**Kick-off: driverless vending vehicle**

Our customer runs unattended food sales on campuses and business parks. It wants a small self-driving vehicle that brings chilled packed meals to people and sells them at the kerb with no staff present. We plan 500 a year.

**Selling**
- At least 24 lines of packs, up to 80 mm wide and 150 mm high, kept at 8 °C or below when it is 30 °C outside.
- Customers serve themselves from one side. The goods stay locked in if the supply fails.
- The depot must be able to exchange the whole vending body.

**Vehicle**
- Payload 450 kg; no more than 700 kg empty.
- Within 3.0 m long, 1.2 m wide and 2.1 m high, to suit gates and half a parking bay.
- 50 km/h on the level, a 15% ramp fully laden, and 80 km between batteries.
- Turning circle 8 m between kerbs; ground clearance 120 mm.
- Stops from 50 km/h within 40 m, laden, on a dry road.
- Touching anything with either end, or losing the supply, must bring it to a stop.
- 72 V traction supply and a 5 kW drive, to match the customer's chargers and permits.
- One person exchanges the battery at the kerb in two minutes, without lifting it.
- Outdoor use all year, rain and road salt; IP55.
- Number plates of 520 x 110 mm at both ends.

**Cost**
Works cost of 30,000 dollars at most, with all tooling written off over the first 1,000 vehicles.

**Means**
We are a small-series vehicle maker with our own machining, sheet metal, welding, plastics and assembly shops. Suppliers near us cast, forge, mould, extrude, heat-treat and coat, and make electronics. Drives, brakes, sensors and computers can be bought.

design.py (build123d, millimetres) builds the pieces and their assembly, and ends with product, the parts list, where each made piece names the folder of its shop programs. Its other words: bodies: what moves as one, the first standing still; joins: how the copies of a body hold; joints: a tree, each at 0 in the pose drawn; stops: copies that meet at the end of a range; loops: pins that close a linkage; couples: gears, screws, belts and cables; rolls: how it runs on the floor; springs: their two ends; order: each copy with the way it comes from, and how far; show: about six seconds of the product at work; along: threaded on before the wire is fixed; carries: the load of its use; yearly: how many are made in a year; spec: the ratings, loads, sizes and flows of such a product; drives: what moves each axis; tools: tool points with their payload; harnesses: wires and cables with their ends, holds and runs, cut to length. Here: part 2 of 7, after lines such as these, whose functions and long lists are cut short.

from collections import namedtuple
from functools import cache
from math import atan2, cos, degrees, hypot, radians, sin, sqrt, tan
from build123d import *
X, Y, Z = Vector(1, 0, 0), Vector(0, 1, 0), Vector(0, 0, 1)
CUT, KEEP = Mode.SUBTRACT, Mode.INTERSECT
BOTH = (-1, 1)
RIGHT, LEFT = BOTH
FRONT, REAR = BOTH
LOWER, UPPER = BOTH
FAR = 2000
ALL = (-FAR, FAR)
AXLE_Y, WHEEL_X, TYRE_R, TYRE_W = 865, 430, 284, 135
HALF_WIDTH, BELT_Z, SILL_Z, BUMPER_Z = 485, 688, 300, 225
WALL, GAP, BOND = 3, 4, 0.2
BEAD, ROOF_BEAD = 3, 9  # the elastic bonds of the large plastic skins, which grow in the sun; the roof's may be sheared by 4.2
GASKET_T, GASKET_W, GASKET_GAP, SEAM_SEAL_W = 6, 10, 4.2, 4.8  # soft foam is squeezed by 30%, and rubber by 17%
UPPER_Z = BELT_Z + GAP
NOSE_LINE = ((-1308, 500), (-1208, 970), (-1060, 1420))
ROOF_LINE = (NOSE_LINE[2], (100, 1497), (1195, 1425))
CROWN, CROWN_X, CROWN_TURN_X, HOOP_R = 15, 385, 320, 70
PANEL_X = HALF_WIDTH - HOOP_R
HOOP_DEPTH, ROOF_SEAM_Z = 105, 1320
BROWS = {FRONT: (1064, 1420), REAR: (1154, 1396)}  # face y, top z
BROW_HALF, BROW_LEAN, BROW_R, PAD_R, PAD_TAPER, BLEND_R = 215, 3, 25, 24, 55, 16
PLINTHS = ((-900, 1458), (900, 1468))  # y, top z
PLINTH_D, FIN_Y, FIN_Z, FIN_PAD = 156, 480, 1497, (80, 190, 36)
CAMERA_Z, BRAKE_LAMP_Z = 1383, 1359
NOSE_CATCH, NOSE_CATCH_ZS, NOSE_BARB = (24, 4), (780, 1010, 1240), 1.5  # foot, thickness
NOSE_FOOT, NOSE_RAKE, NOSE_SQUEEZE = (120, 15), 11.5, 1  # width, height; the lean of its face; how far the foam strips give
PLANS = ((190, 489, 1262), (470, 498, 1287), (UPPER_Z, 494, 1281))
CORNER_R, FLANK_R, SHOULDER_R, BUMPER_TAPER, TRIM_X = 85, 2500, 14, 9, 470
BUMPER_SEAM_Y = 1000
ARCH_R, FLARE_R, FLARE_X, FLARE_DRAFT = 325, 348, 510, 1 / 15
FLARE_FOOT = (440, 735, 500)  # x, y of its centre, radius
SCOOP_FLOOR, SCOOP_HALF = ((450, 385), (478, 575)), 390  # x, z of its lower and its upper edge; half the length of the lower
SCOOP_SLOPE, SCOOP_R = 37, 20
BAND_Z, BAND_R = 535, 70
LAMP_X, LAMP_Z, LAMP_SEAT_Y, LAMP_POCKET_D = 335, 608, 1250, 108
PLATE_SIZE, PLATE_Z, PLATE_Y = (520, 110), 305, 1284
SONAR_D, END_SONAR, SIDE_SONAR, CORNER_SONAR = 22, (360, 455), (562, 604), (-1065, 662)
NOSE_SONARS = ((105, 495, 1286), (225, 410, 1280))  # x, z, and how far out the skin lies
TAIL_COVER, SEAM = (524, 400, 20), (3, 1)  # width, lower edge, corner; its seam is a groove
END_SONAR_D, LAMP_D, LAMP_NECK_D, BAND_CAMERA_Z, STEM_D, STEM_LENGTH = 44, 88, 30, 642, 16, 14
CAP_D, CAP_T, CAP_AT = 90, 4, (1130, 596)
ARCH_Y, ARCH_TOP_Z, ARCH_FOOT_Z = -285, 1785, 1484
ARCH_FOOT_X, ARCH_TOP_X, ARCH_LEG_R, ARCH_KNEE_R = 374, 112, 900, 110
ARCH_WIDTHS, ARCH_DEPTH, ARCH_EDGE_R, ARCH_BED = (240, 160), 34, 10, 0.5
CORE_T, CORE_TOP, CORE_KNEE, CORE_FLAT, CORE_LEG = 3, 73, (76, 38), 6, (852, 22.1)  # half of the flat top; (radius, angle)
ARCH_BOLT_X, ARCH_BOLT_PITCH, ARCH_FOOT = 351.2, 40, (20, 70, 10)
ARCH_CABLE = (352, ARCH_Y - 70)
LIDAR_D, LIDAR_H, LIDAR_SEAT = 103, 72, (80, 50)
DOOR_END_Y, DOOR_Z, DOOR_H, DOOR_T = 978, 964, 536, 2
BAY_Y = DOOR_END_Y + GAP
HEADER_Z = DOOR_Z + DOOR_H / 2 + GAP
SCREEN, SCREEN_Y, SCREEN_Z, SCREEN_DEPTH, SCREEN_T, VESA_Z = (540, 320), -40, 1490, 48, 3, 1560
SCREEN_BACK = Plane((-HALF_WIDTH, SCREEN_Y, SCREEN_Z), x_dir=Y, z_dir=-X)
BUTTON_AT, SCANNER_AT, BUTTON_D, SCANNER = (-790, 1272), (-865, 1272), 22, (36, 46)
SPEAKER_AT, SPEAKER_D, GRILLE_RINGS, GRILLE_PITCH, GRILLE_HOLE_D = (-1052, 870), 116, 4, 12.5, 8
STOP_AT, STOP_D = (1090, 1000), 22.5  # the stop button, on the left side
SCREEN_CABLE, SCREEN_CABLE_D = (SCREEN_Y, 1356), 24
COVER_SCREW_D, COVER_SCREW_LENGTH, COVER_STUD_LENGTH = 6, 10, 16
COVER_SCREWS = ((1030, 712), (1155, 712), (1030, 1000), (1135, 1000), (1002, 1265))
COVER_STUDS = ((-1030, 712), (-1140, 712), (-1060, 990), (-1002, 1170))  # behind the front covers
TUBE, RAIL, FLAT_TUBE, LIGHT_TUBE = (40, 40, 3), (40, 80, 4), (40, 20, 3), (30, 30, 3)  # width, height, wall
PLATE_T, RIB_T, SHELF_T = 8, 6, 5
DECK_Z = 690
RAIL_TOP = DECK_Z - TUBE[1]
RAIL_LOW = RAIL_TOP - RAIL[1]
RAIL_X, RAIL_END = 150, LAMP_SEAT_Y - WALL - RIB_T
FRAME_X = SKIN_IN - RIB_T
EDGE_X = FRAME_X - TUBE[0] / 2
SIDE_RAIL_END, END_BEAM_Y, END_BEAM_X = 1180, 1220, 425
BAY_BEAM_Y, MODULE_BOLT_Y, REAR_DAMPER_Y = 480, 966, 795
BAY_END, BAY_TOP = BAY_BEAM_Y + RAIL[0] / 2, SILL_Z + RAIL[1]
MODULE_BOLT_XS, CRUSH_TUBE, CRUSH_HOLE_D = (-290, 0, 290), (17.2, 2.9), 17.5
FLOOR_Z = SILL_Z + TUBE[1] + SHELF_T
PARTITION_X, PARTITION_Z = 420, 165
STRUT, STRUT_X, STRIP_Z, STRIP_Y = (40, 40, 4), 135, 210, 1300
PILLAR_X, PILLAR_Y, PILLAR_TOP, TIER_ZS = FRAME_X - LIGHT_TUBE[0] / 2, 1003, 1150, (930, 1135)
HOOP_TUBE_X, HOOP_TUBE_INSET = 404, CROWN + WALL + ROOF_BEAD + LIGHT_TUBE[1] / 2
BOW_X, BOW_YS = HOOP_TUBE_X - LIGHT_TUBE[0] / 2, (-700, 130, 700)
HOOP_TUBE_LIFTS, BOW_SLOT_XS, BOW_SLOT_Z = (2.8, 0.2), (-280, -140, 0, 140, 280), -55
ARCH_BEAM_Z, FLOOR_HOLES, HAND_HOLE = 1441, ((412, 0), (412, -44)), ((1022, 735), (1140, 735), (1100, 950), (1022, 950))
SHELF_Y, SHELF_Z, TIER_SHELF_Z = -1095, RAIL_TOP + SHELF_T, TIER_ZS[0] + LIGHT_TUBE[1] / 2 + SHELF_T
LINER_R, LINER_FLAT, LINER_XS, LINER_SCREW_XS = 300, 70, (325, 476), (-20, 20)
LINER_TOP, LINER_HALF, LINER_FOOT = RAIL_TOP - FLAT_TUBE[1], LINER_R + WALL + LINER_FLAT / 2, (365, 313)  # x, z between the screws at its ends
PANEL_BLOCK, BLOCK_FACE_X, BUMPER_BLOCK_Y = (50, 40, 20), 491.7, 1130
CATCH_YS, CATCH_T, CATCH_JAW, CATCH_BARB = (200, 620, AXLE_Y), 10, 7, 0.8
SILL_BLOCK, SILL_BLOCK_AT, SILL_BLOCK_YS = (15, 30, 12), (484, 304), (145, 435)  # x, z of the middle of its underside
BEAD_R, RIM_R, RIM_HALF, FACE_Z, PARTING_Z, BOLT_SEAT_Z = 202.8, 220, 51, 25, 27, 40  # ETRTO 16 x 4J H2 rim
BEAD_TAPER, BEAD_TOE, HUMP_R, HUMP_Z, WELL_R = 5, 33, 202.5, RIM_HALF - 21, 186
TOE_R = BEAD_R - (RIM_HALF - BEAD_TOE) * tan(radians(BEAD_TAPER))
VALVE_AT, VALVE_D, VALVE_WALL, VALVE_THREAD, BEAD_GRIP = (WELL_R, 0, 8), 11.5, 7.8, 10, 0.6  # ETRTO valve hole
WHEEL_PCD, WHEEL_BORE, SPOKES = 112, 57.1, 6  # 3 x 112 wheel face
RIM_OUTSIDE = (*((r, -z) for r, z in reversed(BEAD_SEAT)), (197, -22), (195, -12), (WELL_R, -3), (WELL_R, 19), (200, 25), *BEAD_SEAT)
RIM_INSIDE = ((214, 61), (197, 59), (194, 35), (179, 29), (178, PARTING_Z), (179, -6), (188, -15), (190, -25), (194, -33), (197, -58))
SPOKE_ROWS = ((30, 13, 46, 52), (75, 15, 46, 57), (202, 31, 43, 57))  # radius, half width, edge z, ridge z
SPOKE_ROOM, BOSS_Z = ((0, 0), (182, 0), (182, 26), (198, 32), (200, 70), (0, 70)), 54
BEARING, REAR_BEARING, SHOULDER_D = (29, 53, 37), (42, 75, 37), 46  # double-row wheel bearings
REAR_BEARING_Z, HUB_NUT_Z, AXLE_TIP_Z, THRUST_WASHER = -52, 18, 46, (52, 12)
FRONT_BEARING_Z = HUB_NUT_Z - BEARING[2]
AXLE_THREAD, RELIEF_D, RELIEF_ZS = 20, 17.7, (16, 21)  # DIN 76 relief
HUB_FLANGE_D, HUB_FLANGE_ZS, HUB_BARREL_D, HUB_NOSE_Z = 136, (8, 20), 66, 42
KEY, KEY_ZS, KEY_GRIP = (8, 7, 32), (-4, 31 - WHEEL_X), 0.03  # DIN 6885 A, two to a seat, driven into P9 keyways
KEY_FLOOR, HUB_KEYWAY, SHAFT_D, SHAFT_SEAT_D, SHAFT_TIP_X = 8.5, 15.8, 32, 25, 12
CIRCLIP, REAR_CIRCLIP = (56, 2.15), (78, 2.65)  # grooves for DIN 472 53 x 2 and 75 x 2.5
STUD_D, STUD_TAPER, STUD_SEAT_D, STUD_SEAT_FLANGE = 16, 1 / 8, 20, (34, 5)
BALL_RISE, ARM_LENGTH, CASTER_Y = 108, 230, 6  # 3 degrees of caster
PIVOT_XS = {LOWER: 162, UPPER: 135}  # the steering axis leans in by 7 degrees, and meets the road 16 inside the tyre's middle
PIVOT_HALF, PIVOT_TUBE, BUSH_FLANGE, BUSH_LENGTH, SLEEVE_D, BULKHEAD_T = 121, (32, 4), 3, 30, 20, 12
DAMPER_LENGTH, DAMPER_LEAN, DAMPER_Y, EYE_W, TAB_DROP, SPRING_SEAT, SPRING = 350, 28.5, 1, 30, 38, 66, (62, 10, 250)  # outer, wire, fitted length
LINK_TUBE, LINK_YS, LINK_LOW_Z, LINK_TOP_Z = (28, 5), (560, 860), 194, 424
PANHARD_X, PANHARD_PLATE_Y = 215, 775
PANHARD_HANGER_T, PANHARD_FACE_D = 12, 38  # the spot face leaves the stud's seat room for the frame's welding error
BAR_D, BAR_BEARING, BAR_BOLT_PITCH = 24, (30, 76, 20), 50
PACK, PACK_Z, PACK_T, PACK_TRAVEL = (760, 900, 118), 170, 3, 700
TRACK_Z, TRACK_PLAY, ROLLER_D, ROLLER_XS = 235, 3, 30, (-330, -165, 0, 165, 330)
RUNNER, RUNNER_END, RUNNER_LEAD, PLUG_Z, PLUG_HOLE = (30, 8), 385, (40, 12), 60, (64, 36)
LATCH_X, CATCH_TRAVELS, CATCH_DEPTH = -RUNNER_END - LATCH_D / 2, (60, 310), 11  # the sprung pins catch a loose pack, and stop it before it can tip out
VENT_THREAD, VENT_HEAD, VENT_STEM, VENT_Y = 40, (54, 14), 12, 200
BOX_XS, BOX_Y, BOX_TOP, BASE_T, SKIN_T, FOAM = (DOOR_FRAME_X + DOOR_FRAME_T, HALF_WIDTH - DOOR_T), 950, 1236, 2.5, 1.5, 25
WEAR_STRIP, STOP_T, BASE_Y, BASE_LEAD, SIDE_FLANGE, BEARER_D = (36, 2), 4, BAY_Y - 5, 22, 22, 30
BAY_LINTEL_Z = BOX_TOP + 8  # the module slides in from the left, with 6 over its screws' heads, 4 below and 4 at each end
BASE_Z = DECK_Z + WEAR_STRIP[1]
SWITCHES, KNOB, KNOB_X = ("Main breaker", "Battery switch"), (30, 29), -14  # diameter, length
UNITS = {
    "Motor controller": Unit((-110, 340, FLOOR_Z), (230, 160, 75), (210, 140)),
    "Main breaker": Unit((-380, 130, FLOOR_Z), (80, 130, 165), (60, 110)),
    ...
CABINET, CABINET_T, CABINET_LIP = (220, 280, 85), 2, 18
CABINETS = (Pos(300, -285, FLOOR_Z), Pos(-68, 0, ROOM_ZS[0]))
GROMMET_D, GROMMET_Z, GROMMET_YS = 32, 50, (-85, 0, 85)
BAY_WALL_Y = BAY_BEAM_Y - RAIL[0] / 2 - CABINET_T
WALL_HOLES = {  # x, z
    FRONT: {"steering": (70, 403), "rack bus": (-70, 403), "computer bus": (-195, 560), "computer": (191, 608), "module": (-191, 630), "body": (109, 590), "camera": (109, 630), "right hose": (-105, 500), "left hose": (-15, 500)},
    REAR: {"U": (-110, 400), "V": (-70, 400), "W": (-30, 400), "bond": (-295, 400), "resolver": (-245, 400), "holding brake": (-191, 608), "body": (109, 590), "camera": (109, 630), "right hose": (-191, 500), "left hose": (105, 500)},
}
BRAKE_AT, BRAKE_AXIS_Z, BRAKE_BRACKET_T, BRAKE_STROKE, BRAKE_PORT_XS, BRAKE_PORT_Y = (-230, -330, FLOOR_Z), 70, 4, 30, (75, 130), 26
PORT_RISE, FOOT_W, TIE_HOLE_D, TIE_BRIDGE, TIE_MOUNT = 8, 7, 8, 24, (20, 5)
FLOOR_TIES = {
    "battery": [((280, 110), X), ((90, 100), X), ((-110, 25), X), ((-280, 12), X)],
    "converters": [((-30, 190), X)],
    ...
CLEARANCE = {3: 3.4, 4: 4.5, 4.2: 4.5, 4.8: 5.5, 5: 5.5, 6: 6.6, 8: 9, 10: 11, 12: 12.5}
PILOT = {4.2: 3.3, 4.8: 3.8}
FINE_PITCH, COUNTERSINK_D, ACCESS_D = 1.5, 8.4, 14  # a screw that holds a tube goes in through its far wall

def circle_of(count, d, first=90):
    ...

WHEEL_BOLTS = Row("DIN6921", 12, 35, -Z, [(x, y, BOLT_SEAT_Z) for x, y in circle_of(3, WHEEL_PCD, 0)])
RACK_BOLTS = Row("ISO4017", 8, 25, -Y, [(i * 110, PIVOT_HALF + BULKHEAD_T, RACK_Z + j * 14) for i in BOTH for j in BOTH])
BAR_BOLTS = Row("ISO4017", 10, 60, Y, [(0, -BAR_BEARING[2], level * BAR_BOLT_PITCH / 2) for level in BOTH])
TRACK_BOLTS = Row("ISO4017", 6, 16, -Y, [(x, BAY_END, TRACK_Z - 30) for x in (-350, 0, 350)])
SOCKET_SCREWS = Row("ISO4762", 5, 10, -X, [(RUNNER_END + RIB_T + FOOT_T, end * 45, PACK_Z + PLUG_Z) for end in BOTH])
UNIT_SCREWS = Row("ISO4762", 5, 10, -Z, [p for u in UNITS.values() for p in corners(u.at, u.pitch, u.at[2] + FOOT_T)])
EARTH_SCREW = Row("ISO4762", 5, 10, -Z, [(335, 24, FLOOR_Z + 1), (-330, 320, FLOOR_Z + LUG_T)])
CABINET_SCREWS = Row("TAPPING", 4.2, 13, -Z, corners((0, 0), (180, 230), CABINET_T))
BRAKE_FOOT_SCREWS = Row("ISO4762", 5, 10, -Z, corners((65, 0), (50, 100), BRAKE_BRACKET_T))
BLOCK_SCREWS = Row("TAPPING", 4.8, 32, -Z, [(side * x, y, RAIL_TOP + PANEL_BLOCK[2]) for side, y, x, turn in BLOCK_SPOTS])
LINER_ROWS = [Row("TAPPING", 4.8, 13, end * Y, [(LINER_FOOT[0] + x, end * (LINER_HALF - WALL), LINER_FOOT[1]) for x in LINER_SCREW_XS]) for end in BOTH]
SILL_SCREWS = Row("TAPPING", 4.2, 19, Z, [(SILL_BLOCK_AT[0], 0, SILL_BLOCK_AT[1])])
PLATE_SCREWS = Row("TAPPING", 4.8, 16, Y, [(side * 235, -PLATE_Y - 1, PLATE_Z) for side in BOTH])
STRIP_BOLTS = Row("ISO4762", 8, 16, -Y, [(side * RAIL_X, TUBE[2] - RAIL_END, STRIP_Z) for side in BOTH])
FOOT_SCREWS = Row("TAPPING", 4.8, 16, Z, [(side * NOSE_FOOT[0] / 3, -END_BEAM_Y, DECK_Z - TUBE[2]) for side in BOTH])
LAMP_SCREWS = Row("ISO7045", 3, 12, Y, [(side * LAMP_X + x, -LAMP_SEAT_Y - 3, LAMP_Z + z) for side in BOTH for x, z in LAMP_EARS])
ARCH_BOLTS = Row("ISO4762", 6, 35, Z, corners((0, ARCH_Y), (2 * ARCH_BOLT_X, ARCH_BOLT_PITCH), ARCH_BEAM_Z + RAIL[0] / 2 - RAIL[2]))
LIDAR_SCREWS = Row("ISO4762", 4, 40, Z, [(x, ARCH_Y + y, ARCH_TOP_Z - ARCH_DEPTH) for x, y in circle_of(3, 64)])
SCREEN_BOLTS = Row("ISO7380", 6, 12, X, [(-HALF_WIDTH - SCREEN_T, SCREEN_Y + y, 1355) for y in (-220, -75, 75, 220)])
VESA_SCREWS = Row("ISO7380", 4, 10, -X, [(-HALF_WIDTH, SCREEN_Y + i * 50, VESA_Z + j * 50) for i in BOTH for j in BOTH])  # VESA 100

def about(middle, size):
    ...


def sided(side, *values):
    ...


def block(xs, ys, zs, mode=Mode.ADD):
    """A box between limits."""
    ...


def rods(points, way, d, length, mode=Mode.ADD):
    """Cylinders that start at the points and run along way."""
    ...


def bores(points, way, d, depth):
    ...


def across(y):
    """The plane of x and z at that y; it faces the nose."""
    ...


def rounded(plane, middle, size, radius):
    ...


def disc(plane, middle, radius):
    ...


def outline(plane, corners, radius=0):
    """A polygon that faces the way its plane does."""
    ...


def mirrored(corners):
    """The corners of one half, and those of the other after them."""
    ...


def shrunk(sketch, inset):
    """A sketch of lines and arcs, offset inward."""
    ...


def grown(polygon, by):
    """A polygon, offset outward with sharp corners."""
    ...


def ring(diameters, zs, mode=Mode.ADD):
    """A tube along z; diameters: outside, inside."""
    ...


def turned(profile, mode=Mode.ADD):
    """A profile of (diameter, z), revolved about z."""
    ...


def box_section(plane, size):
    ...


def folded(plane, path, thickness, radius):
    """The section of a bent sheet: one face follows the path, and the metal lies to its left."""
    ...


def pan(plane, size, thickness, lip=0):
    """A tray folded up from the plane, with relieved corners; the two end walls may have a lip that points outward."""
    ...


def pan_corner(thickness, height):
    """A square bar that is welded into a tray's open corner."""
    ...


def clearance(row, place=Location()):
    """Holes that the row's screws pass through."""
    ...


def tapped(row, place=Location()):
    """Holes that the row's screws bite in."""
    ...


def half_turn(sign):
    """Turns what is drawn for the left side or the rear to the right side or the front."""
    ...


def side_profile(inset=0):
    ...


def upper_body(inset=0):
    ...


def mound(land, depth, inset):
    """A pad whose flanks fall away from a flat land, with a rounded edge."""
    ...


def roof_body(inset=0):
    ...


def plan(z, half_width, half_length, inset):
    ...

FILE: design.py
def flare(side, end, inset):
    """The swelling round a wheel arch; it runs out toward the middle of the vehicle."""
    rings = [FLARE_FOOT, *((FLARE_X + (ARCH_R - r) * FLARE_DRAFT, AXLE_Y, r) for r in (FLARE_R, 50))]
    with BuildPart() as swelling:
        for x, y, r in rings:
            with BuildSketch(Plane((side * (x - inset), end * (y - inset * 0.28), TYRE_R), x_dir=-Z, z_dir=X)):
                Ellipse(r - inset * 0.22, r - inset * 0.43)
        loft(ruled=True)
        lip = (side * FLARE_X, end * AXLE_Y, TYRE_R + FLARE_R)
        fillet(swelling.edges().sort_by_distance(lip)[0], 4 * WALL - inset)
        block(ALL, ALL, (-FAR, PLANS[0][0] + 5), CUT)
        block(ALL, ALL, (UPPER_Z - SHOULDER_R - 1, FAR), CUT)
    return swelling.part


def scoop(inset):
    """The recess between the wheels of the left side: a floor that leans in toward the sill, and four slopes."""
    (low_x, low_z), (top_x, top_z) = SCOOP_FLOOR
    mouth, slope = FLARE_X + 2 * SCOOP_R, tan(radians(SCOOP_SLOPE))
    section = [(mouth, low_z - (mouth - low_x) / slope), *SCOOP_FLOOR, (mouth, top_z + (mouth - top_x) / slope)]
    ends = [(x, y) for y, x in mirrored([(SCOOP_HALF + (x - low_x) / slope, x) for x in (mouth, low_x - SCOOP_R)])]
    with BuildPart() as recess:
        for plane, shape, mode in ((Plane.XZ, section, Mode.ADD), (Plane.XY, ends, KEEP)):
            extrude(grown(outline(plane, shape), inset), FAR, both=True, mode=mode)
        fillet(recess.edges().filter_by_position(Axis.X, 0, mouth - 1), SCOOP_R + inset)
    return recess.part


@cache
def lower_body(inset=0):
    with BuildPart() as body:
        loft([plan(*row, inset) for row in PLANS])
        if inset:
            block(ALL, ALL, (UPPER_Z - inset, FAR), CUT)
        fillet(body.faces().sort_by(Axis.Z)[-1].edges(), SHOULDER_R - inset)
        for side in BOTH:
            for end in BOTH:
                add(flare(side, end, inset))
                with Locations(Plane((side * LAMP_X, end * (LAMP_SEAT_Y - inset + 20), LAMP_Z), z_dir=end * Y)):
                    Cone(LAMP_POCKET_D / 2 + inset * 0.7, LAMP_POCKET_D / 2 + inset * 0.7 + 14, 40, mode=CUT)
                fillet(body.edges(Select.NEW), 2 * WALL - inset)
            add(half_turn(side) * scoop(inset), mode=CUT)
            fillet(body.edges(Select.NEW), SHOULDER_R - inset)
        for end in BOTH:
            add(half_turn(end) * mound(rounded(across(-PLATE_Y), (0, PLATE_Z), [s + 14 for s in PLATE_SIZE], PAD_R), 30, inset))
    return body.part


def shell_of(body, xs, ys, zs):
    """The wall of a skin body, between limits."""
    with BuildPart() as shell:
        add(body())
        block(xs, ys, zs, KEEP)
        add(body(WALL), mode=CUT)
    return shell.part


def band_outline(end, grow=0):
    return rounded(across(end * (LAMP_SEAT_Y - 60)), (0, BELT_Z), (2 * (PANEL_X + grow), 2 * (BELT_Z - BAND_Z + grow)), BAND_R + grow)


# ======== Thermoformed panels
def bumper(end):
    with BuildPart() as panel:
        add(shell_of(lower_body, about(0, 2 * (FLARE_X - 2 * BOND)), sided(end, BUMPER_SEAM_Y + GAP / 2, FAR), (BUMPER_Z, BELT_Z)))
        bores([(-FAR, end * AXLE_Y, TYRE_R)], X, 2 * ARCH_R, 2 * FAR)
        extrude(band_outline(end, GAP), 200, dir=end * Y, mode=CUT)
        bores([(side * END_SONAR[0], end * FAR, END_SONAR[1]) for side in BOTH], -end * Y, END_SONAR_D, FAR)
        bores([(x, end * FAR, z) for x, y, z in PLATE_SCREWS.heads], -end * Y, CLEARANCE[PLATE_SCREWS.d], FAR)
        bores([(-FAR, *(CAP_AT if end == REAR else CORNER_SONAR))], X, CAP_D if end == REAR else SONAR_D, 2 * FAR)
    return panel.part


def make_front_bumper():
    with BuildPart() as panel:
        add(bumper(FRONT))
        bores([(side * x, -FAR, z) for x, z, reach in NOSE_SONARS for side in BOTH], Y, SONAR_D, FAR)
    return panel.part


@cache
def tail_seam():
    """The middle of the round groove, as arcs that follow the skin."""
    width, edge, corner = TAIL_COVER
    spots = ((0, edge), (width / 2 - corner, edge), (width / 2, edge + corner), (width / 2, UPPER_Z - SHOULDER_R))
    skin = [max((hit for hit, normal in lower_body().find_intersection_points(Axis((x, 0, z), Y))), key=Y.dot) for x, z in spots]
    middle, low, side, top = (p + Y * (SEAM[0] / 2 - SEAM[1]) for p in skin)
    with BuildLine() as seam:
        arc = TangentArc(middle, low, tangent=X)
        for end in (side, top):
            arc = TangentArc(arc @ 1, end, tangent=arc % 1)
        Line(top, top + (arc % 1) * SHOULDER_R)
        mirror(about=Plane.YZ)
    return seam.wire()


def with_tail_seam(shell):
    seam = tail_seam()
    with BuildPart() as panel:
        add(shell)
        sweep(disc(Plane(seam @ 0, z_dir=seam % 0), (0, 0), SEAM[0] / 2), seam, mode=CUT)
    return panel.part


def make_rear_bumper():
    return with_tail_seam(bumper(REAR))


def make_lamp_band():
    with BuildPart() as panel:
        add(shell_of(lower_body, about(0, 2 * PANEL_X + 20), (-FAR, 50 - LAMP_SEAT_Y), (BAND_Z - 10, BELT_Z)))
        extrude(band_outline(FRONT), 200, mode=KEEP)
        bores([(side * LAMP_X, -FAR, LAMP_Z) for side in BOTH], Y, LAMP_NECK_D, FAR)
        bores([(0, -FAR, BAND_CAMERA_Z)], Y, SONAR_D, FAR)
        clearance(LAMP_SCREWS)
    return panel.part


def make_tail_band():
    return with_tail_seam(Rot(0, 0, 180) * make_lamp_band())


def make_side_skirt():
    """From bumper to bumper, over both wheels."""
    with BuildPart() as panel:
        add(shell_of(lower_body, (PANEL_X, FAR), about(0, 2 * BUMPER_SEAM_Y - GAP), (SILL_Z, BELT_Z)))
        bores([(0, end * AXLE_Y, TYRE_R) for end in BOTH], X, 2 * ARCH_R, FAR)
        bores([(0, end * SIDE_SONAR[0], SIDE_SONAR[1]) for end in BOTH], X, SONAR_D, FAR)
    return panel.part


def hoop(side, end):
    # A whole hoop is longer than the router's table, so it is parted behind the screen
    with BuildPart() as panel:
        add(shell_of(upper_body, sided(side, PANEL_X + GAP, FAR), sided(end, GAP / 2, FAR), (UPPER_Z, FAR)))
        extrude(side_profile(HOOP_DEPTH), FAR, both=True, mode=CUT)
    return panel.part


def make_right_front_hoop():
    return hoop(RIGHT, FRONT)


def make_right_rear_hoop():
    return hoop(RIGHT, REAR)


def make_left_front_hoop():
    return hoop(LEFT, FRONT)


def make_left_rear_hoop():
    return hoop(LEFT, REAR)


def end_panel(end):
    return shell_of(upper_body, about(0, 2 * PANEL_X), sided(end, 0, FAR), (UPPER_Z, ROOF_SEAM_Z - GAP / 2))


def make_front_panel():
    return end_panel(FRONT)


def make_rear_panel():
    return end_panel(REAR)


def nose_point(z, inset=0):
    """On the nose's centre line, or that far inside it; and the way into the body there."""
    arc = Edge.make_three_point_arc(*((0, *spot) for spot in NOSE_LINE))
    centre, radius = arc.arc_center, arc.radius - inset
    point = Vector(0, centre.Y - sqrt(radius**2 - (z - centre.Z) ** 2), z)
    return point, (centre - point).normalized()


def make_nose_catch():
    """Its barb clicks behind a hoop tube, so that the front panel pulls off once the screws of its foot are out"""
    foot, thickness = NOSE_CATCH
    panel, back, leg = CROWN + WALL + BOND / 2, HOOP_TUBE_INSET + LIGHT_TUBE[1] / 2, BOW_X - BOND
    barb = [(leg, back - BOND), (BOW_X + NOSE_BARB, back + NOSE_BARB), (BOW_X + NOSE_BARB, back + NOSE_BARB + 1), (leg - 1, back + 10), (leg - thickness, back + 10)]
    root = [(leg - thickness, panel + 2 * thickness), (leg - 2 * thickness, panel + thickness), (leg - foot, panel + thickness), (leg - foot, panel), (leg, panel)]
    with BuildPart() as catch:
        extrude(outline(Plane.XZ, barb + root), CATCH_T / 2, both=True)
    return catch.part


def make_nose_foot():
    """Stands the front panel on the nose beam"""
    width, height = NOSE_FOOT
    face, back, lean = nose_point(DECK_Z + height / 2, WALL + 0.5)[0].Y, TUBE[0] / 2 - END_BEAM_Y, height / 2 * tan(radians(NOSE_RAKE))
    with BuildPart() as foot:
        extrude(outline(Plane.YZ, [(face - lean, DECK_Z), (back, DECK_Z), (back, DECK_Z + height), (face + lean, DECK_Z + height)]), width / 2, both=True)
        tapped(FOOT_SCREWS)
    return foot.part


def make_roof():
    with BuildPart() as roof:
        add(shell_of(roof_body, about(0, 2 * PANEL_X), ALL, (ROOF_SEAM_Z + GAP / 2, FAR)))
        bores([*((0, *top) for top in PLINTHS), (0, FIN_Y, FIN_Z), (*ARCH_CABLE, ARCH_FOOT_Z)], -Z, STEM_D, 2 * WALL)
        clearance(ARCH_BOLTS)
        for end, z in ((FRONT, CAMERA_Z), (REAR, BRAKE_LAMP_Z)):
            seat = brow_seat(end, z)
            bores([seat.origin], -seat.z_dir, STEM_D, 2 * WALL)
    return roof.part


def hoop_band(insets, width):
    """A strip that runs over the body, between two depths under its centre line."""
    with BuildPart() as band:
        extrude(side_profile(insets[0]) - side_profile(insets[1]), width / 2, both=True)
        block(ALL, ALL, (-FAR, UPPER_Z + GAP), CUT)
    return band.part


def make_hoop_seal():
    return hoop_band((CROWN + 0.5, CROWN + WALL + ROOF_BEAD), SEAM_SEAL_W)


def make_roof_bead():
    """Under the roof and the rear panel."""
    with BuildPart() as bead:
        add(hoop_band((CROWN + WALL, CROWN + WALL + ROOF_BEAD), 20))
        block(ALL, (-FAR, 0), (-FAR, ROOF_SEAM_Z), CUT)
    return bead.part


def make_nose_strip():
    with BuildPart() as strip:
        add(hoop_band((CROWN + WALL - NOSE_SQUEEZE, CROWN + WALL + ROOF_BEAD), GASKET_W))
        block(ALL, (-FAR, 0), (-FAR, ROOF_SEAM_Z - GAP), KEEP)
    return strip.part


def make_hoop_bead():
    return hoop_band((CROWN + HOOP_R + 3, HOOP_DEPTH), BEAD)


def make_hoop_joint_seal():
    with BuildPart() as seal:
        add(shell_of(upper_body, (PANEL_X + SEAM_SEAL_W, FAR), about(0, SEAM_SEAL_W), (ROOF_SEAM_Z, FAR)))
        extrude(side_profile(HOOP_DEPTH), FAR, both=True, mode=CUT)
    return seal.part


def roof_seal(end):
    return shell_of(upper_body, about(0, 2 * PANEL_X + GAP - SEAM_SEAL_W), sided(end, 0, FAR), about(ROOF_SEAM_Z, SEAM_SEAL_W))


def make_front_seal():
    return roof_seal(FRONT)


def make_rear_seal():
    return roof_seal(REAR)


def brow_seat(end, z):
    face, top = BROWS[end]
    lean = radians(BROW_LEAN)
    return Plane((0, end * (face + (top - z) * tan(lean)), z), x_dir=X, z_dir=(0, end * cos(lean), sin(lean)))


def arch_profile(inset=0):
    """The sensor arch from the front; it runs on below the roof."""
    foot, knee = (ARCH_FOOT_X + 36, ARCH_FOOT_Z - 64), (ARCH_TOP_X, ARCH_TOP_Z)
    with BuildSketch(across(ARCH_Y)) as profile:
        with BuildLine():
            RadiusArc(knee, foot, ARCH_LEG_R)
            mirror(about=Plane.YZ)
            for x, z in (foot, knee):
                Line((x, z), (-x, z))
        make_face()
        fillet(profile.vertices().group_by(Axis.Y)[-1], ARCH_KNEE_R)
    return shrunk(profile.sketch, inset)


def arch_flanks(inset):
    taper = (ARCH_WIDTHS[0] - ARCH_WIDTHS[1]) / 2 / (ARCH_TOP_Z - ARCH_FOOT_Z)
    flank = [(ARCH_WIDTHS[0] / 2 - inset - taper * rise, ARCH_FOOT_Z + rise) for rise in (-100, 400)]
    return outline(Plane.YZ, [(ARCH_Y + y, z) for y, z in mirrored(flank)])


@cache
def arch_body(inset=0):
    with BuildPart() as body:
        extrude(arch_profile(inset), ARCH_WIDTHS[0], both=True)
        extrude(arch_flanks(inset), FAR, both=True, mode=KEEP)
        fillet([e for e in body.edges() if e.center().Z > ARCH_FOOT_Z and abs(e.center().Y - ARCH_Y) > 1], ARCH_EDGE_R - inset)
    return body.part


def make_sensor_arch():
    with BuildPart() as cover:
        add(shell_of(arch_body, ALL, ALL, (ARCH_FOOT_Z, FAR)))
        extrude(arch_profile(ARCH_DEPTH), FAR, both=True, mode=CUT)
        bores([(0, ARCH_Y, ARCH_TOP_Z)], -Z, LAMP_NECK_D, 2 * WALL)
        clearance(LIDAR_SCREWS)
    return cover.part


def make_arch_core():
    """The black underside of the arch, which carries the lidar."""
    with BuildPart() as core:
        with BuildSketch(across(ARCH_Y)):
            with BuildLine():
                ends = []
                for rise in (0, CORE_T):
                    top = Line((0, ARCH_TOP_Z - ARCH_DEPTH + rise), (CORE_TOP, ARCH_TOP_Z - ARCH_DEPTH + rise))
                    knee = JernArc(top @ 1, top % 1, CORE_KNEE[0] + rise, -CORE_KNEE[1])
                    flat = Line(knee @ 1, knee @ 1 + (knee % 1) * CORE_FLAT)
                    ends.append(JernArc(flat @ 1, flat % 1, CORE_LEG[0] + rise, -CORE_LEG[1]) @ 1)
                Line(*ends)
                mirror(about=Plane.YZ)
            make_face()
        extrude(amount=ARCH_WIDTHS[0], both=True)
        extrude(arch_flanks(WALL + 1), FAR, both=True, mode=KEEP)
        clearance(LIDAR_SCREWS)
    return core.part


def make_arch_foot():
    with BuildPart() as foot:
        extrude(rounded(Plane.XY, (0, 0), ARCH_FOOT[:2], 2), ARCH_FOOT[2])
        bores([(0, end * ARCH_BOLT_PITCH / 2, 0) for end in BOTH], Z, ARCH_BOLTS.d, FAR)
    return foot.part


def make_lidar_seat():
    with BuildPart() as seat:
        ring(LIDAR_SEAT, (0, ARCH_DEPTH + ARCH_BED - WALL - CORE_T))
        bores([(x, y - ARCH_Y, 0) for x, y, z in LIDAR_SCREWS.heads], Z, CLEARANCE[LIDAR_SCREWS.d], FAR)
        bores([(0, 0, (ARCH_DEPTH - WALL - CORE_T) / 2)], X, STEM_D, FAR)
    return seat.part


def make_panel_block():
    with BuildPart() as pad:
        block((BLOCK_FACE_X - EDGE_X - PANEL_BLOCK[0], BLOCK_FACE_X - EDGE_X), about(0, PANEL_BLOCK[1]), (0, PANEL_BLOCK[2]))
        bores([(0, 0, 0)], Z, CLEARANCE[BLOCK_SCREWS.d], FAR)
    return pad.part


def make_skirt_catch():
    """A fork that snaps over the side rail, so that a skirt pulls off once its four sill screws are out."""
    back, half, middle = FRAME_X - FLAT_TUBE[0], FLAT_TUBE[1] / 2, RAIL_TOP - FLAT_TUBE[1] / 2
    jaw = [(FRAME_X, half), (back, half), (back - CATCH_BARB / 2, half - CATCH_BARB), (back - 2, half - CATCH_BARB), (back - 9, half + 2), (back - 9, half + CATCH_JAW)]
    root = [(FRAME_X + 7, -half - CATCH_JAW), (FRAME_X + 7, 0), (BLOCK_FACE_X + 0.6, half + 3), (BLOCK_FACE_X, half + PANEL_BLOCK[2]), (FRAME_X, half + CATCH_JAW)]
    with BuildPart() as catch:
        extrude(outline(Plane.XZ, [(x, middle + z) for x, z in (*((x, -z) for x, z in jaw), *root, *reversed(jaw))]), CATCH_T / 2, both=True)
    return catch.part


def make_sill_block():
    x, z = SILL_BLOCK_AT
    with BuildPart() as pad:
        block(about(x, SILL_BLOCK[0]), about(0, SILL_BLOCK[1]), (z, z + SILL_BLOCK[2]))
        clearance(SILL_SCREWS)
    return pad.part


def make_wheel_liner():
    with BuildPart() as liner:
        extrude(folded(Plane.YZ.offset(LINER_XS[0]), mirrored([(LINER_HALF, SILL_Z), (LINER_HALF, LINER_TOP)]), WALL, LINER_R), LINER_XS[1] - LINER_XS[0])
        block((FRAME_X - FLAT_TUBE[0] - 14, FAR), about(0, CATCH_T + GAP), ALL, CUT)  # for the skirt's catch
        for row in LINER_ROWS:
            clearance(row)
    return liner.part


def make_corner_cap():
    with BuildPart() as cap:
        rods([(0, 0, 0)], -Z, CAP_D - 2 * BOND, CAP_T)
    return cap.part


# ======== Flat covers
def quarter_cover(end, stop_button=False):
    with BuildPart() as cover:
        extrude(side_profile(HOOP_DEPTH + GAP - 1), WALL, dir=X)
        block(ALL, sided(end, BAY_Y, FAR), (UPPER_Z, FAR), KEEP)
        if end == FRONT:
            grille = [spot for k in range(GRILLE_RINGS + 1) for spot in circle_of(6 * k or 1, 2 * k * GRILLE_PITCH)]
            bores([(0, SPEAKER_AT[0] + y, SPEAKER_AT[1] + z) for y, z in grille], X, GRILLE_HOLE_D, WALL)
        else:
            bores([(0, *spot) for spot in COVER_SCREWS], X, CLEARANCE[COVER_SCREW_D], WALL)
        if stop_button:
            bores([(0, *STOP_AT)], X, STOP_D, WALL)
    return cover.part


def make_front_quarter_cover():
    return quarter_cover(FRONT)


def make_right_rear_quarter_cover():
    return quarter_cover(REAR)


def make_left_rear_quarter_cover():
    return quarter_cover(REAR, stop_button=True)


def header(side):
    with BuildPart() as panel:
        extrude(side_profile(HOOP_DEPTH + GAP - 1), WALL, dir=X)
        block(ALL, about(0, 2 * DOOR_END_Y), (HEADER_Z if side == RIGHT else BAY_LINTEL_Z, FAR), KEEP)
        if side == RIGHT:
            bores([(0, y, z) for x, y, z in SCREEN_BOLTS.heads], X, CLEARANCE[SCREEN_BOLTS.d], WALL)
            bores([(0, *SCREEN_CABLE)], X, SCREEN_CABLE_D, WALL)
            bores([(0, *BUTTON_AT), (0, *SCANNER_AT)], X, BUTTON_D, WALL)
    return panel.part


def make_right_header():
    return header(RIGHT)


def make_left_header():
    return header(LEFT)


def make_number_plate():
    with BuildPart() as plate:
        extrude(rounded(across(-PLATE_Y), (0, PLATE_Z), PLATE_SIZE, 8), 1)
        clearance(PLATE_SCREWS)
    return plate.part


def make_screen_corner():
    return pan_corner(SCREEN_T, SCREEN_DEPTH)


def make_screen_housing():
    with BuildPart() as housing:
        pan(SCREEN_BACK, (*SCREEN, SCREEN_DEPTH), SCREEN_T)
        clearance(SCREEN_BOLTS)
        clearance(VESA_SCREWS)
        bores([(-HALF_WIDTH, *SCREEN_CABLE)], -X, SCREEN_CABLE_D, SCREEN_T)
    return housing.part


# ======== Frame: welded aluminium
def plain_tube(size, length):
    with BuildPart() as tube:
        extrude(box_section(Plane.XY, size), length)
    return tube.part


def make_main_rail():
    return plain_tube(RAIL, 2 * RAIL_END)


def make_bay_beam():
    return plain_tube(RAIL, 2 * FRAME_X)


def make_sill():
    return plain_tube(TUBE, 2 * BAY_BEAM_Y - RAIL[0])


def make_inner_post():
    return plain_tube(TUBE, RAIL_LOW - BAY_TOP)


def make_outer_post():
    return plain_tube(TUBE, LINER_TOP - BAY_TOP)


def make_front_strut():
    return plain_tube(STRUT, AXLE_Y - PIVOT_HALF - BULKHEAD_T - BAY_END)


def make_end_beam():
    return plain_tube(TUBE, 2 * END_BEAM_X)


def make_nose_beam():
    with BuildPart() as beam:
        extrude(box_section(Plane((0, -END_BEAM_Y, DECK_Z - TUBE[1] / 2), x_dir=Y, z_dir=X), TUBE), END_BEAM_X, both=True)
        clearance(FOOT_SCREWS)
        bores(FOOT_SCREWS.heads, -Z, ACCESS_D, FAR)
    return beam.part


def make_pillar():
    return plain_tube(LIGHT_TUBE, PILLAR_TOP - RAIL_TOP)


def make_tier_tube():
    return plain_tube(LIGHT_TUBE, 2 * PILLAR_X - LIGHT_TUBE[0])

def make_deck_beam():
    with BuildPart() as beam:
        extrude(box_section(Plane.YZ, TUBE), FRAME_X, both=True)
        bores([(x, 0, -FAR) for x in MODULE_BOLT_XS], Z, CRUSH_HOLE_D, 2 * FAR)
    return beam.part


def make_damper_beam():
    with BuildPart() as beam:
        Box(2 * FRAME_X, *TUBE[:2])
    return beam.part


def make_crush_tube():
    with BuildPart() as tube:
        ring((CRUSH_TUBE[0], CRUSH_TUBE[0] - 2 * CRUSH_TUBE[1]), (0, BASE_Z - RAIL_TOP))
    return tube.part


def make_wear_strip():
    """The cargo module slides on these."""
    with BuildPart() as strip:
        block((BOX_XS[0] + 30, FRAME_X), about(0, WEAR_STRIP[0]), (DECK_Z, BASE_Z))
        bores([(x, 0, 0) for x in MODULE_BOLT_XS], Z, CRUSH_HOLE_D + 2, FAR)
    return strip.part


def make_module_stop():
    """The two stops form a V, which centres the module over its bolts."""
    x, y = BOX_XS[0], BASE_Y - BASE_LEAD
    with BuildPart() as stop:
        extrude(outline(Plane.XY, [(-FRAME_X, y - 12), (x - 6, y - 12), (x - 6, y - 6), (x + 27, y + 27), (-FRAME_X, y + 27)], 1), STOP_T / 2, both=True)
    return stop.part


def make_side_rail():
    with BuildPart() as rail:
        extrude(box_section(Plane((EDGE_X, 0, RAIL_TOP - FLAT_TUBE[1] / 2), x_dir=X, z_dir=Y), FLAT_TUBE), SIDE_RAIL_END, both=True)
        tapped(BLOCK_SCREWS)
    return rail.part


def make_bumper_hanger():
    with BuildPart() as hanger:
        extrude(box_section(Plane.XY.offset(-TUBE[0] / 2), TUBE), RAIL_LOW - STRIP_Z + TUBE[0] / 2)
        bores([(0, 0, 0)], Y, CLEARANCE[STRIP_BOLTS.d], FAR)
        bores([(0, 0, 0)], -Y, ACCESS_D, FAR)
    return hanger.part


def make_bar_pad():
    """Welded to a bumper hanger's side; about the anti-roll bar that it carries."""
    width, height, depth = BAR_BEARING
    with BuildPart() as pad:
        block(about(0, width), (depth, depth + 25), about(0, height))
        bores(BAR_BOLTS.heads, Y, BAR_BOLTS.d, FAR)
    return pad.part


def make_bumper_beam():
    with BuildPart() as beam:
        extrude(box_section(Plane((0, -RAIL_END - TUBE[0] / 2, PLATE_Z), x_dir=Y, z_dir=X), TUBE), PLATE_SIZE[0] / 2 - 5, both=True)
        tapped(PLATE_SCREWS)
    return beam.part


def make_liner_stay():
    """About the screws that hold the wheel liner's end, on the face that the liner lies on."""
    with BuildPart() as stay:
        extrude(box_section(Plane((RAIL_X + TUBE[0] / 2 - LINER_FOOT[0], 0, -LIGHT_TUBE[0] / 2), x_dir=Y, z_dir=X), LIGHT_TUBE), 225)
        bores([(x, 0, 0) for x in LINER_SCREW_XS], -Z, PILOT[LINER_ROWS[0].d], LIGHT_TUBE[2])
    return stay.part


def make_liner_pad():
    with BuildPart() as pad:
        block(about(0, 60), about(0, 20), (BAY_END + LINER_HALF - AXLE_Y, 0))
        bores([(x, 0, 0) for x in LINER_SCREW_XS], -Z, PILOT[LINER_ROWS[0].d], FAR)
    return pad.part


def make_sill_lug():
    low = SILL_BLOCK_AT[1] + SILL_BLOCK[2]
    with BuildPart() as lug:
        block((FRAME_X, FRAME_X + SILL_BLOCK[0]), about(0, SILL_BLOCK[1]), (low, low + TUBE[2]))
        tapped(SILL_SCREWS)
    return lug.part


def make_arch_beam():
    with BuildPart() as beam:
        extrude(box_section(Plane((0, ARCH_Y, ARCH_BEAM_Z), x_dir=Z, z_dir=X), RAIL), BOW_X, both=True)
        clearance(ARCH_BOLTS)
        bores(ARCH_BOLTS.heads, -Z, ACCESS_D, FAR)
    return beam.part


def make_arch_spacer():
    with BuildPart() as spacer:
        block(about(0, 25), about(0, ARCH_FOOT[1]), (0, ARCH_FOOT_Z - WALL - ARCH_BEAM_Z - RAIL[0] / 2))
        bores([(0, end * ARCH_BOLT_PITCH / 2, 0) for end in BOTH], Z, CLEARANCE[ARCH_BOLTS.d], FAR)
    return spacer.part


def hoop_tube_path():
    """The centre line, from the front end beam over the roof to the rear one."""
    arcs = side_profile(HOOP_TUBE_INSET).edges().filter_by(GeomType.CIRCLE).sort_by(Axis.Y)
    for k, lift in zip((0, -1), HOOP_TUBE_LIFTS):
        arcs[k] = arcs[k].split(Plane.XY.offset(DECK_Z + lift), Keep.TOP)
    return [Edge.make_three_point_arc(*sorted((arc @ 0, arc @ 0.5, arc @ 1), key=lambda p: atan2(p.Y, p.Z))) for arc in arcs]


def make_hoop_tube():
    with BuildPart() as tube:
        for arc in hoop_tube_path():
            revolve(box_section(Plane(arc @ 0, x_dir=X, z_dir=arc % 0), LIGHT_TUBE), Axis(arc.arc_center, -X), degrees(arc.length / arc.radius))
    return tube.part


def side_frame(side):
    """Carries the quarter covers and the header, and in its rebate the hoop."""
    with BuildPart() as frame:
        add(side_frame_blank(side))
        extrude(Pos(X=(RIB_T + side * (RIB_T - 2 * BEAD)) / 2) * (side_profile() - side_profile(HOOP_DEPTH + 2)), BEAD, dir=side * X, mode=CUT)
    return frame.part


def side_frame_blank(side):
    jamb, lintel = (BAY_Y, HEADER_Z + GAP) if side == RIGHT else (BAY_Y + GAP, BAY_LINTEL_Z + GAP)
    with BuildPart() as frame:
        extrude(side_profile(CROWN + HOOP_R + 2), RIB_T, dir=X)
        block(ALL, ALL, (-FAR, UPPER_Z), CUT)
        bay = [(jamb, 0), (jamb, lintel), (BAY_Y - 60, lintel), (BAY_Y - 100, 1300), (700, 1300), (600, 1335)]
        extrude(outline(Plane.YZ, mirrored(bay), 6), RIB_T, mode=CUT)
        for end in BOTH:  # hand holes, to the module's plug and the hinges' screws
            extrude(outline(Plane.YZ, [(end * y, z) for y, z in HAND_HOLE], 12), RIB_T, mode=CUT)
        bores([(0, *spot) for spot in COVER_SCREWS], X, COVER_SCREW_D, RIB_T)
        bores([(0, *spot) for spot in COVER_STUDS], X, CLEARANCE[COVER_SCREW_D], RIB_T)
        if side == RIGHT:
            bores([(0, *SPEAKER_AT)], X, SPEAKER_D + GAP, RIB_T)
            bores([(0, y, z) for x, y, z in SCREEN_BOLTS.heads], X, SCREEN_BOLTS.d, RIB_T)
            bores([(0, *SCREEN_CABLE)], X, SCREEN_CABLE_D, RIB_T)
        else:
            bores([(0, *STOP_AT)], X, 70, RIB_T)
    return frame.part


def make_side_frame():
    return side_frame(RIGHT)


def make_left_side_frame():
    return side_frame(LEFT)


def roof_z(y):
    arc = Edge.make_three_point_arc(*ROOF_LINE)
    return arc.arc_center.Y + sqrt(arc.radius**2 - (y - arc.arc_center.X) ** 2)


def make_roof_bow():
    """Its origin lies on the roof's centre line."""
    half = [(BOW_X, -24), (BOW_X, -62), (440, -62), (FRAME_X, -90), (FRAME_X, -130), (440, -130), (340, -85)]
    with BuildPart() as bow:
        extrude(outline(Plane.XZ, mirrored(half), 3), RIB_T / 2, both=True)
        for x in BOW_SLOT_XS:
            extrude(rounded(Plane.XZ, (x, BOW_SLOT_Z), (110, 30), 14), RIB_T, both=True, mode=CUT)
    return bow.part


def make_bulkhead():
    """Carries the four wishbones of the front axle, and the steering rack."""
    low, foot, waist = TYRE_R - BALL_RISE - 24, PIVOT_XS[LOWER] + 22, PIVOT_XS[UPPER] + 26
    half = [(foot, low), (foot, 200), (waist, 300), (waist, 470), (RAIL_X + 20, 520), (RAIL_X + 20, RAIL_LOW)]
    with BuildPart() as plate:
        extrude(outline(Plane.XZ, mirrored(half), 6), BULKHEAD_T / 2, both=True)
        for z, size in ((470, (210, 120)), (280, (170, 110))):
            extrude(rounded(Plane.XZ, (0, z), size, 25), BULKHEAD_T, both=True, mode=CUT)
        bores([(side * x, -FAR, TYRE_R + level * BALL_RISE) for side in BOTH for level, x in PIVOT_XS.items()], Y, CLEARANCE[12], 2 * FAR)
        clearance(RACK_BOLTS, Pos(0, -PIVOT_HALF - BULKHEAD_T / 2))
    return plate.part


def make_strut_gusset():
    """Holds the foot of the bulkhead against the pull of the brakes."""
    face, top = PIVOT_HALF + BULKHEAD_T - AXLE_Y, SILL_Z + (RAIL[1] - TUBE[1]) / 2
    with BuildPart() as gusset:
        extrude(outline(Plane.YZ, [(face, 160), (face + 16, 160), (-BAY_END, SILL_Z), (-BAY_END, top), (face, top)]), PLATE_T / 2, both=True)
    return gusset.part


def make_link_gusset():
    edge, top = -PLATE_T / 2, LINK_TOP_Z + 24
    with BuildPart() as gusset:
        extrude(outline(across(BAY_END), [(edge, BAY_TOP), (70, BAY_TOP), (70, BAY_TOP + 8), (10, top), (edge, top)]), PLATE_T)
    return gusset.part


def eye_plate(plane, shape, eyes=(), stud_seats=()):
    """A bracket with holes for M12 bolts, and reamed ones for the seats of ball studs."""
    with BuildPart() as plate:
        extrude(outline(plane, shape, 3), PLATE_T)
        for spots, d in ((eyes, CLEARANCE[12]), (stud_seats, STUD_SEAT_D)):
            for spot in spots:
                bores([plane.from_local_coords(spot)], plane.z_dir, d, PLATE_T)
    return plate.part


def make_damper_tab():
    return eye_plate(Plane.XY, mirrored([(10, -20), (20, -10), (20, TAB_DROP)]), [(0, 0)])


def make_lower_link_bracket():
    y, z = LINK_YS[0], LINK_LOW_Z
    return eye_plate(Plane.YZ, [(BAY_END, z - 24), (y + 24, z - 24), (y + 24, z + 20), (BAY_END + 18, BAY_TOP), (BAY_END, BAY_TOP)], stud_seats=[(y, z)])


def make_upper_link_bracket():
    y, z = LINK_YS[0], LINK_TOP_Z
    return eye_plate(Plane.YZ, [(BAY_END, SILL_Z + 5), (BAY_END + 20, SILL_Z + 5), (y + 24, z - 20), (y + 24, z + 24), (BAY_END, z + 24)], stud_seats=[(y, z)])


def panhard_hanger_blank():
    low, edge = TYRE_R - 22, PANHARD_X + 24
    shape = [(PANHARD_X - 24, low), (edge, low), (edge, RAIL_TOP), (RAIL_X, RAIL_TOP), (RAIL_X - 30, RAIL_LOW + 20), (RAIL_X - 30, RAIL_LOW - 30)]
    with BuildPart() as hanger:
        extrude(outline(Plane.XZ, shape, 3), PANHARD_HANGER_T)
        block((0, RAIL_X + RAIL[0] / 2), ALL, (RAIL_LOW, FAR), CUT)
    return hanger.part


def make_panhard_hanger():
    """The lateral rod's ball stands off the plate and twists it; its eye is spot-faced for the stud's seat."""
    eye = [(PANHARD_X, -PLATE_T, TYRE_R)]
    with BuildPart() as hanger:
        add(panhard_hanger_blank())
        bores(eye, -Y, PANHARD_FACE_D, PANHARD_HANGER_T)
        bores(eye, Y, STUD_SEAT_D, PLATE_T)
    return hanger.part


def make_lamp_carrier():
    with BuildPart() as plate:
        extrude(rounded(across(-RAIL_END), (0, LAMP_Z + 1), (2 * LAMP_X + 110, 114), 10), RIB_T)
        bores([(side * LAMP_X, -FAR, LAMP_Z) for side in BOTH], Y, LAMP_NECK_D, FAR)
        extrude(rounded(across(-RAIL_END), (0, BAND_CAMERA_Z), (120, 110), 10), RIB_T, mode=CUT)
        tapped(LAMP_SCREWS)
    return plate.part


def partition(end):
    with BuildPart() as plate:
        block(about(0, 2 * PARTITION_X), sided(end, BAY_END - RIB_T, BAY_END), (PARTITION_Z, SILL_Z))
        fillet(plate.edges().filter_by(Axis.Y).group_by(Axis.Z)[0], 12)
        clearance(TRACK_BOLTS, half_turn(end))
        bores([(LATCH_X, 0, TRACK_Z + RUNNER[1] / 2)], end * Y, STEM_D, FAR)
    return plate.part


def make_front_partition():
    return partition(FRONT)


def make_rear_partition():
    return partition(REAR)


def make_bay_end_plate():
    with BuildPart() as plate:
        block((RUNNER_END, RUNNER_END + RIB_T), about(0, 2 * (BAY_END - RIB_T)), (PARTITION_Z, SILL_Z))
        extrude(rounded(Plane.YZ, (0, PACK_Z + PLUG_Z), [s + 2 * TRACK_PLAY for s in PLUG_HOLE], 6), FAR, mode=CUT)
        bores([(0, end * VENT_Y, PACK_Z + PLUG_Z) for end in BOTH], X, VENT_HEAD[0] + 4 * TRACK_PLAY, FAR)
        tapped(SOCKET_SCREWS)
    return plate.part


def bay_wall(end):
    """Closes the equipment bay against the wheels' spray."""
    with BuildPart() as wall:
        block(about(0, 2 * FRAME_X), sided(end, BAY_WALL_Y, BAY_WALL_Y + CABINET_T), (BAY_TOP - 10, RAIL_TOP + 10))
        for side in BOTH:
            block(about(side * RAIL_X, RAIL[0] + 1), ALL, (RAIL_LOW - 0.5, FAR), CUT)
            block(about(side * EDGE_X, FLAT_TUBE[0] + 1), ALL, (LINER_TOP - 0.5, FAR), CUT)
        bores([(x, 0, z) for x, z in WALL_HOLES[end].values()], end * Y, GROMMET_D, FAR)
    return wall.part


def make_front_bay_wall():
    return bay_wall(FRONT)


def make_rear_bay_wall():
    return bay_wall(REAR)


def make_equipment_floor():
    with BuildPart() as floor:
        extrude(rounded(Plane.XY.offset(FLOOR_Z), (0, 0), (2 * EDGE_X, 2 * BAY_BEAM_Y - RAIL[0] - 2), 6), -SHELF_T)
        bores(FLOOR_HOLES, Z, GROMMET_D, FAR)
        bores([Vector(UNITS[name].at) + X * KNOB_X for name in SWITCHES], -Z, KNOB[0] + 2, SHELF_T)
        bores([Vector(spot) + Z.cross(run) * side * TIE_BRIDGE / 2 for ties in FLOOR_TIES.values() for spot, run in ties for side in BOTH], Z, TIE_HOLE_D, FAR)
        tapped(UNIT_SCREWS)
        tapped(EARTH_SCREW)
        tapped(CABINET_SCREWS, CABINETS[0])
        tapped(BRAKE_FOOT_SCREWS, Pos(BRAKE_AT))
    return floor.part


def make_computer_shelf():
    with BuildPart() as shelf:
        extrude(rounded(Plane.XY.offset(SHELF_Z), (-65, SHELF_Y), (470, 200), 10), -SHELF_T)
        tapped(UNIT_SCREWS)
    return shelf.part


def make_router_shelf():
    with BuildPart() as shelf:
        extrude(rounded(Plane.XY.offset(TIER_SHELF_Z), (0, -1075), (680, 164), 10), -SHELF_T)
        tapped(UNIT_SCREWS)
    return shelf.part


# ======== Wheels and brakes
def wheel_casting(stock=0):
    with BuildPart() as wheel:
        revolve(outline(Plane.XZ, RIM_OUTSIDE + RIM_INSIDE), Axis.Z)
        turned([(0, FACE_Z - stock), (144, FACE_Z - stock), (144, PARTING_Z), (140, BOLT_SEAT_Z), (78, BOLT_SEAT_Z), (72, BOSS_Z), (0, BOSS_Z)])
        sections = [outline(Plane.YZ.offset(r), [*mirrored([(half - 2, edge), (half, PARTING_Z)]), (0, ridge)]) for r, half, edge, ridge in SPOKE_ROWS]
        spoke = loft(sections, ruled=True, mode=Mode.PRIVATE) & revolve(outline(Plane.XZ, SPOKE_ROOM), Axis.Z, mode=Mode.PRIVATE)
        with PolarLocations(0, SPOKES, start_angle=180 / SPOKES):
            add(spoke)
    return wheel.part


def make_wheel():
    with BuildPart() as wheel:
        add(wheel_casting())
        bores([(0, 0, 0)], Z, WHEEL_BORE, FAR)
        bores([Vector(VALVE_AT) + X], -X, VALVE_D, 12)
        clearance(WHEEL_BOLTS)
    return wheel.part


def make_tyre_valve():
    neck, thread_end = 1 - VALVE_WALL, -VALVE_WALL - 10
    with BuildPart() as valve:
        turned([(0, 4), (17, 4), (17, 0), (VALVE_D - BOND, 0), (VALVE_D - BOND, neck), (VALVE_THREAD, neck), (VALVE_THREAD, thread_end), (7.5, thread_end), (7.5, -24), (9, -24), (9, -33), (0, -33)])
    return valve.part


def make_tyre():
    half = [(TOE_R - BEAD_GRIP, BEAD_TOE + 1), (BEAD_R - BEAD_GRIP, RIM_HALF), (RIM_R + 1, RIM_HALF), (RIM_R + 3, 60)]
    with BuildPart() as tyre:
        with BuildSketch(Plane.XZ):
            with BuildLine():
                Polyline(half)
                ThreePointArc(half[-1], (246, TYRE_W / 2), (270, 61))
                ThreePointArc((270, 61), (279, 52), (TYRE_R, 38))
                Line((TYRE_R, 38), (TYRE_R, 0))
                ThreePointArc(half[0], (232, 51), (262, 48))
                Polyline((262, 48), (TYRE_R - 13, 34), (TYRE_R - 13, 0))
                mirror(about=Plane.XZ)
            make_face()
            with Locations(*((TYRE_R, z) for z in (-27, -9, 9, 27))):
                Rectangle(10, 5, mode=CUT)
        revolve(axis=Axis.Z)
    return tyre.part


HUB_NOSE = [(HUB_FLANGE_D - 2, HUB_FLANGE_ZS[0]), (HUB_FLANGE_D, HUB_FLANGE_ZS[0] + 1), (HUB_FLANGE_D, HUB_FLANGE_ZS[1] - 1), (HUB_FLANGE_D - 2, HUB_FLANGE_ZS[1]), (WHEEL_BORE - 0.1, HUB_FLANGE_ZS[1]), (WHEEL_BORE - 0.1, HUB_NOSE_Z - 1), (WHEEL_BORE - 2.1, HUB_NOSE_Z)]
BEARING_BACK_Z, SHAFT_SHOULDER_Z = REAR_BEARING_Z + REAR_BEARING[2], REAR_BEARING_Z - THRUST_WASHER[1]
AXLE_END = [*((RELIEF_D, z) for z in RELIEF_ZS), (AXLE_THREAD, RELIEF_ZS[1]), (AXLE_THREAD, AXLE_TIP_Z - 2), (AXLE_THREAD - 4, AXLE_TIP_Z), (0, AXLE_TIP_Z)]


def axle_end(seat):
    return [(seat, RELIEF_ZS[0] - 1), (seat - 2, RELIEF_ZS[0]), *AXLE_END]


def make_front_hub():
    seat, back = BEARING[1] - 0.05, FRONT_BEARING_Z - 7  # R7
    bore = [(SHOULDER_D, HUB_NOSE_Z), (SHOULDER_D, HUB_NUT_Z), (seat, HUB_NUT_Z), (seat, back + 1), (BEARING[1] + 2, back)]
    with BuildPart() as hub:
        turned([(HUB_BARREL_D, back), (HUB_BARREL_D, HUB_FLANGE_ZS[0]), *HUB_NOSE, *bore])
        bores([(0, 0, FRONT_BEARING_Z)], -Z, *CIRCLIP)
        tapped(WHEEL_BOLTS)
    return hub.part


def make_rear_hub():
    """Its sleeve runs in the bearing, so the half shaft carries torque only."""
    seat, end = REAR_BEARING[0] + 0.02, REAR_BEARING_Z + 1  # m6
    sleeve = [(seat - 2, end), (seat, end + 1), (seat, BEARING_BACK_Z - 2), (seat + 4, BEARING_BACK_Z), (54, BEARING_BACK_Z), (54, HUB_FLANGE_ZS[0] - 3), (60, HUB_FLANGE_ZS[0])]
    with BuildPart() as hub:
        turned([*sleeve, *HUB_NOSE, (48, HUB_NOSE_Z), (48, HUB_NUT_Z), (SHAFT_SEAT_D, HUB_NUT_Z), (SHAFT_SEAT_D, end)])
        block(about(0, 2 * HUB_KEYWAY), about(0, KEY[0]), (end, HUB_NUT_Z), CUT)
        tapped(WHEEL_BOLTS)
    return hub.part
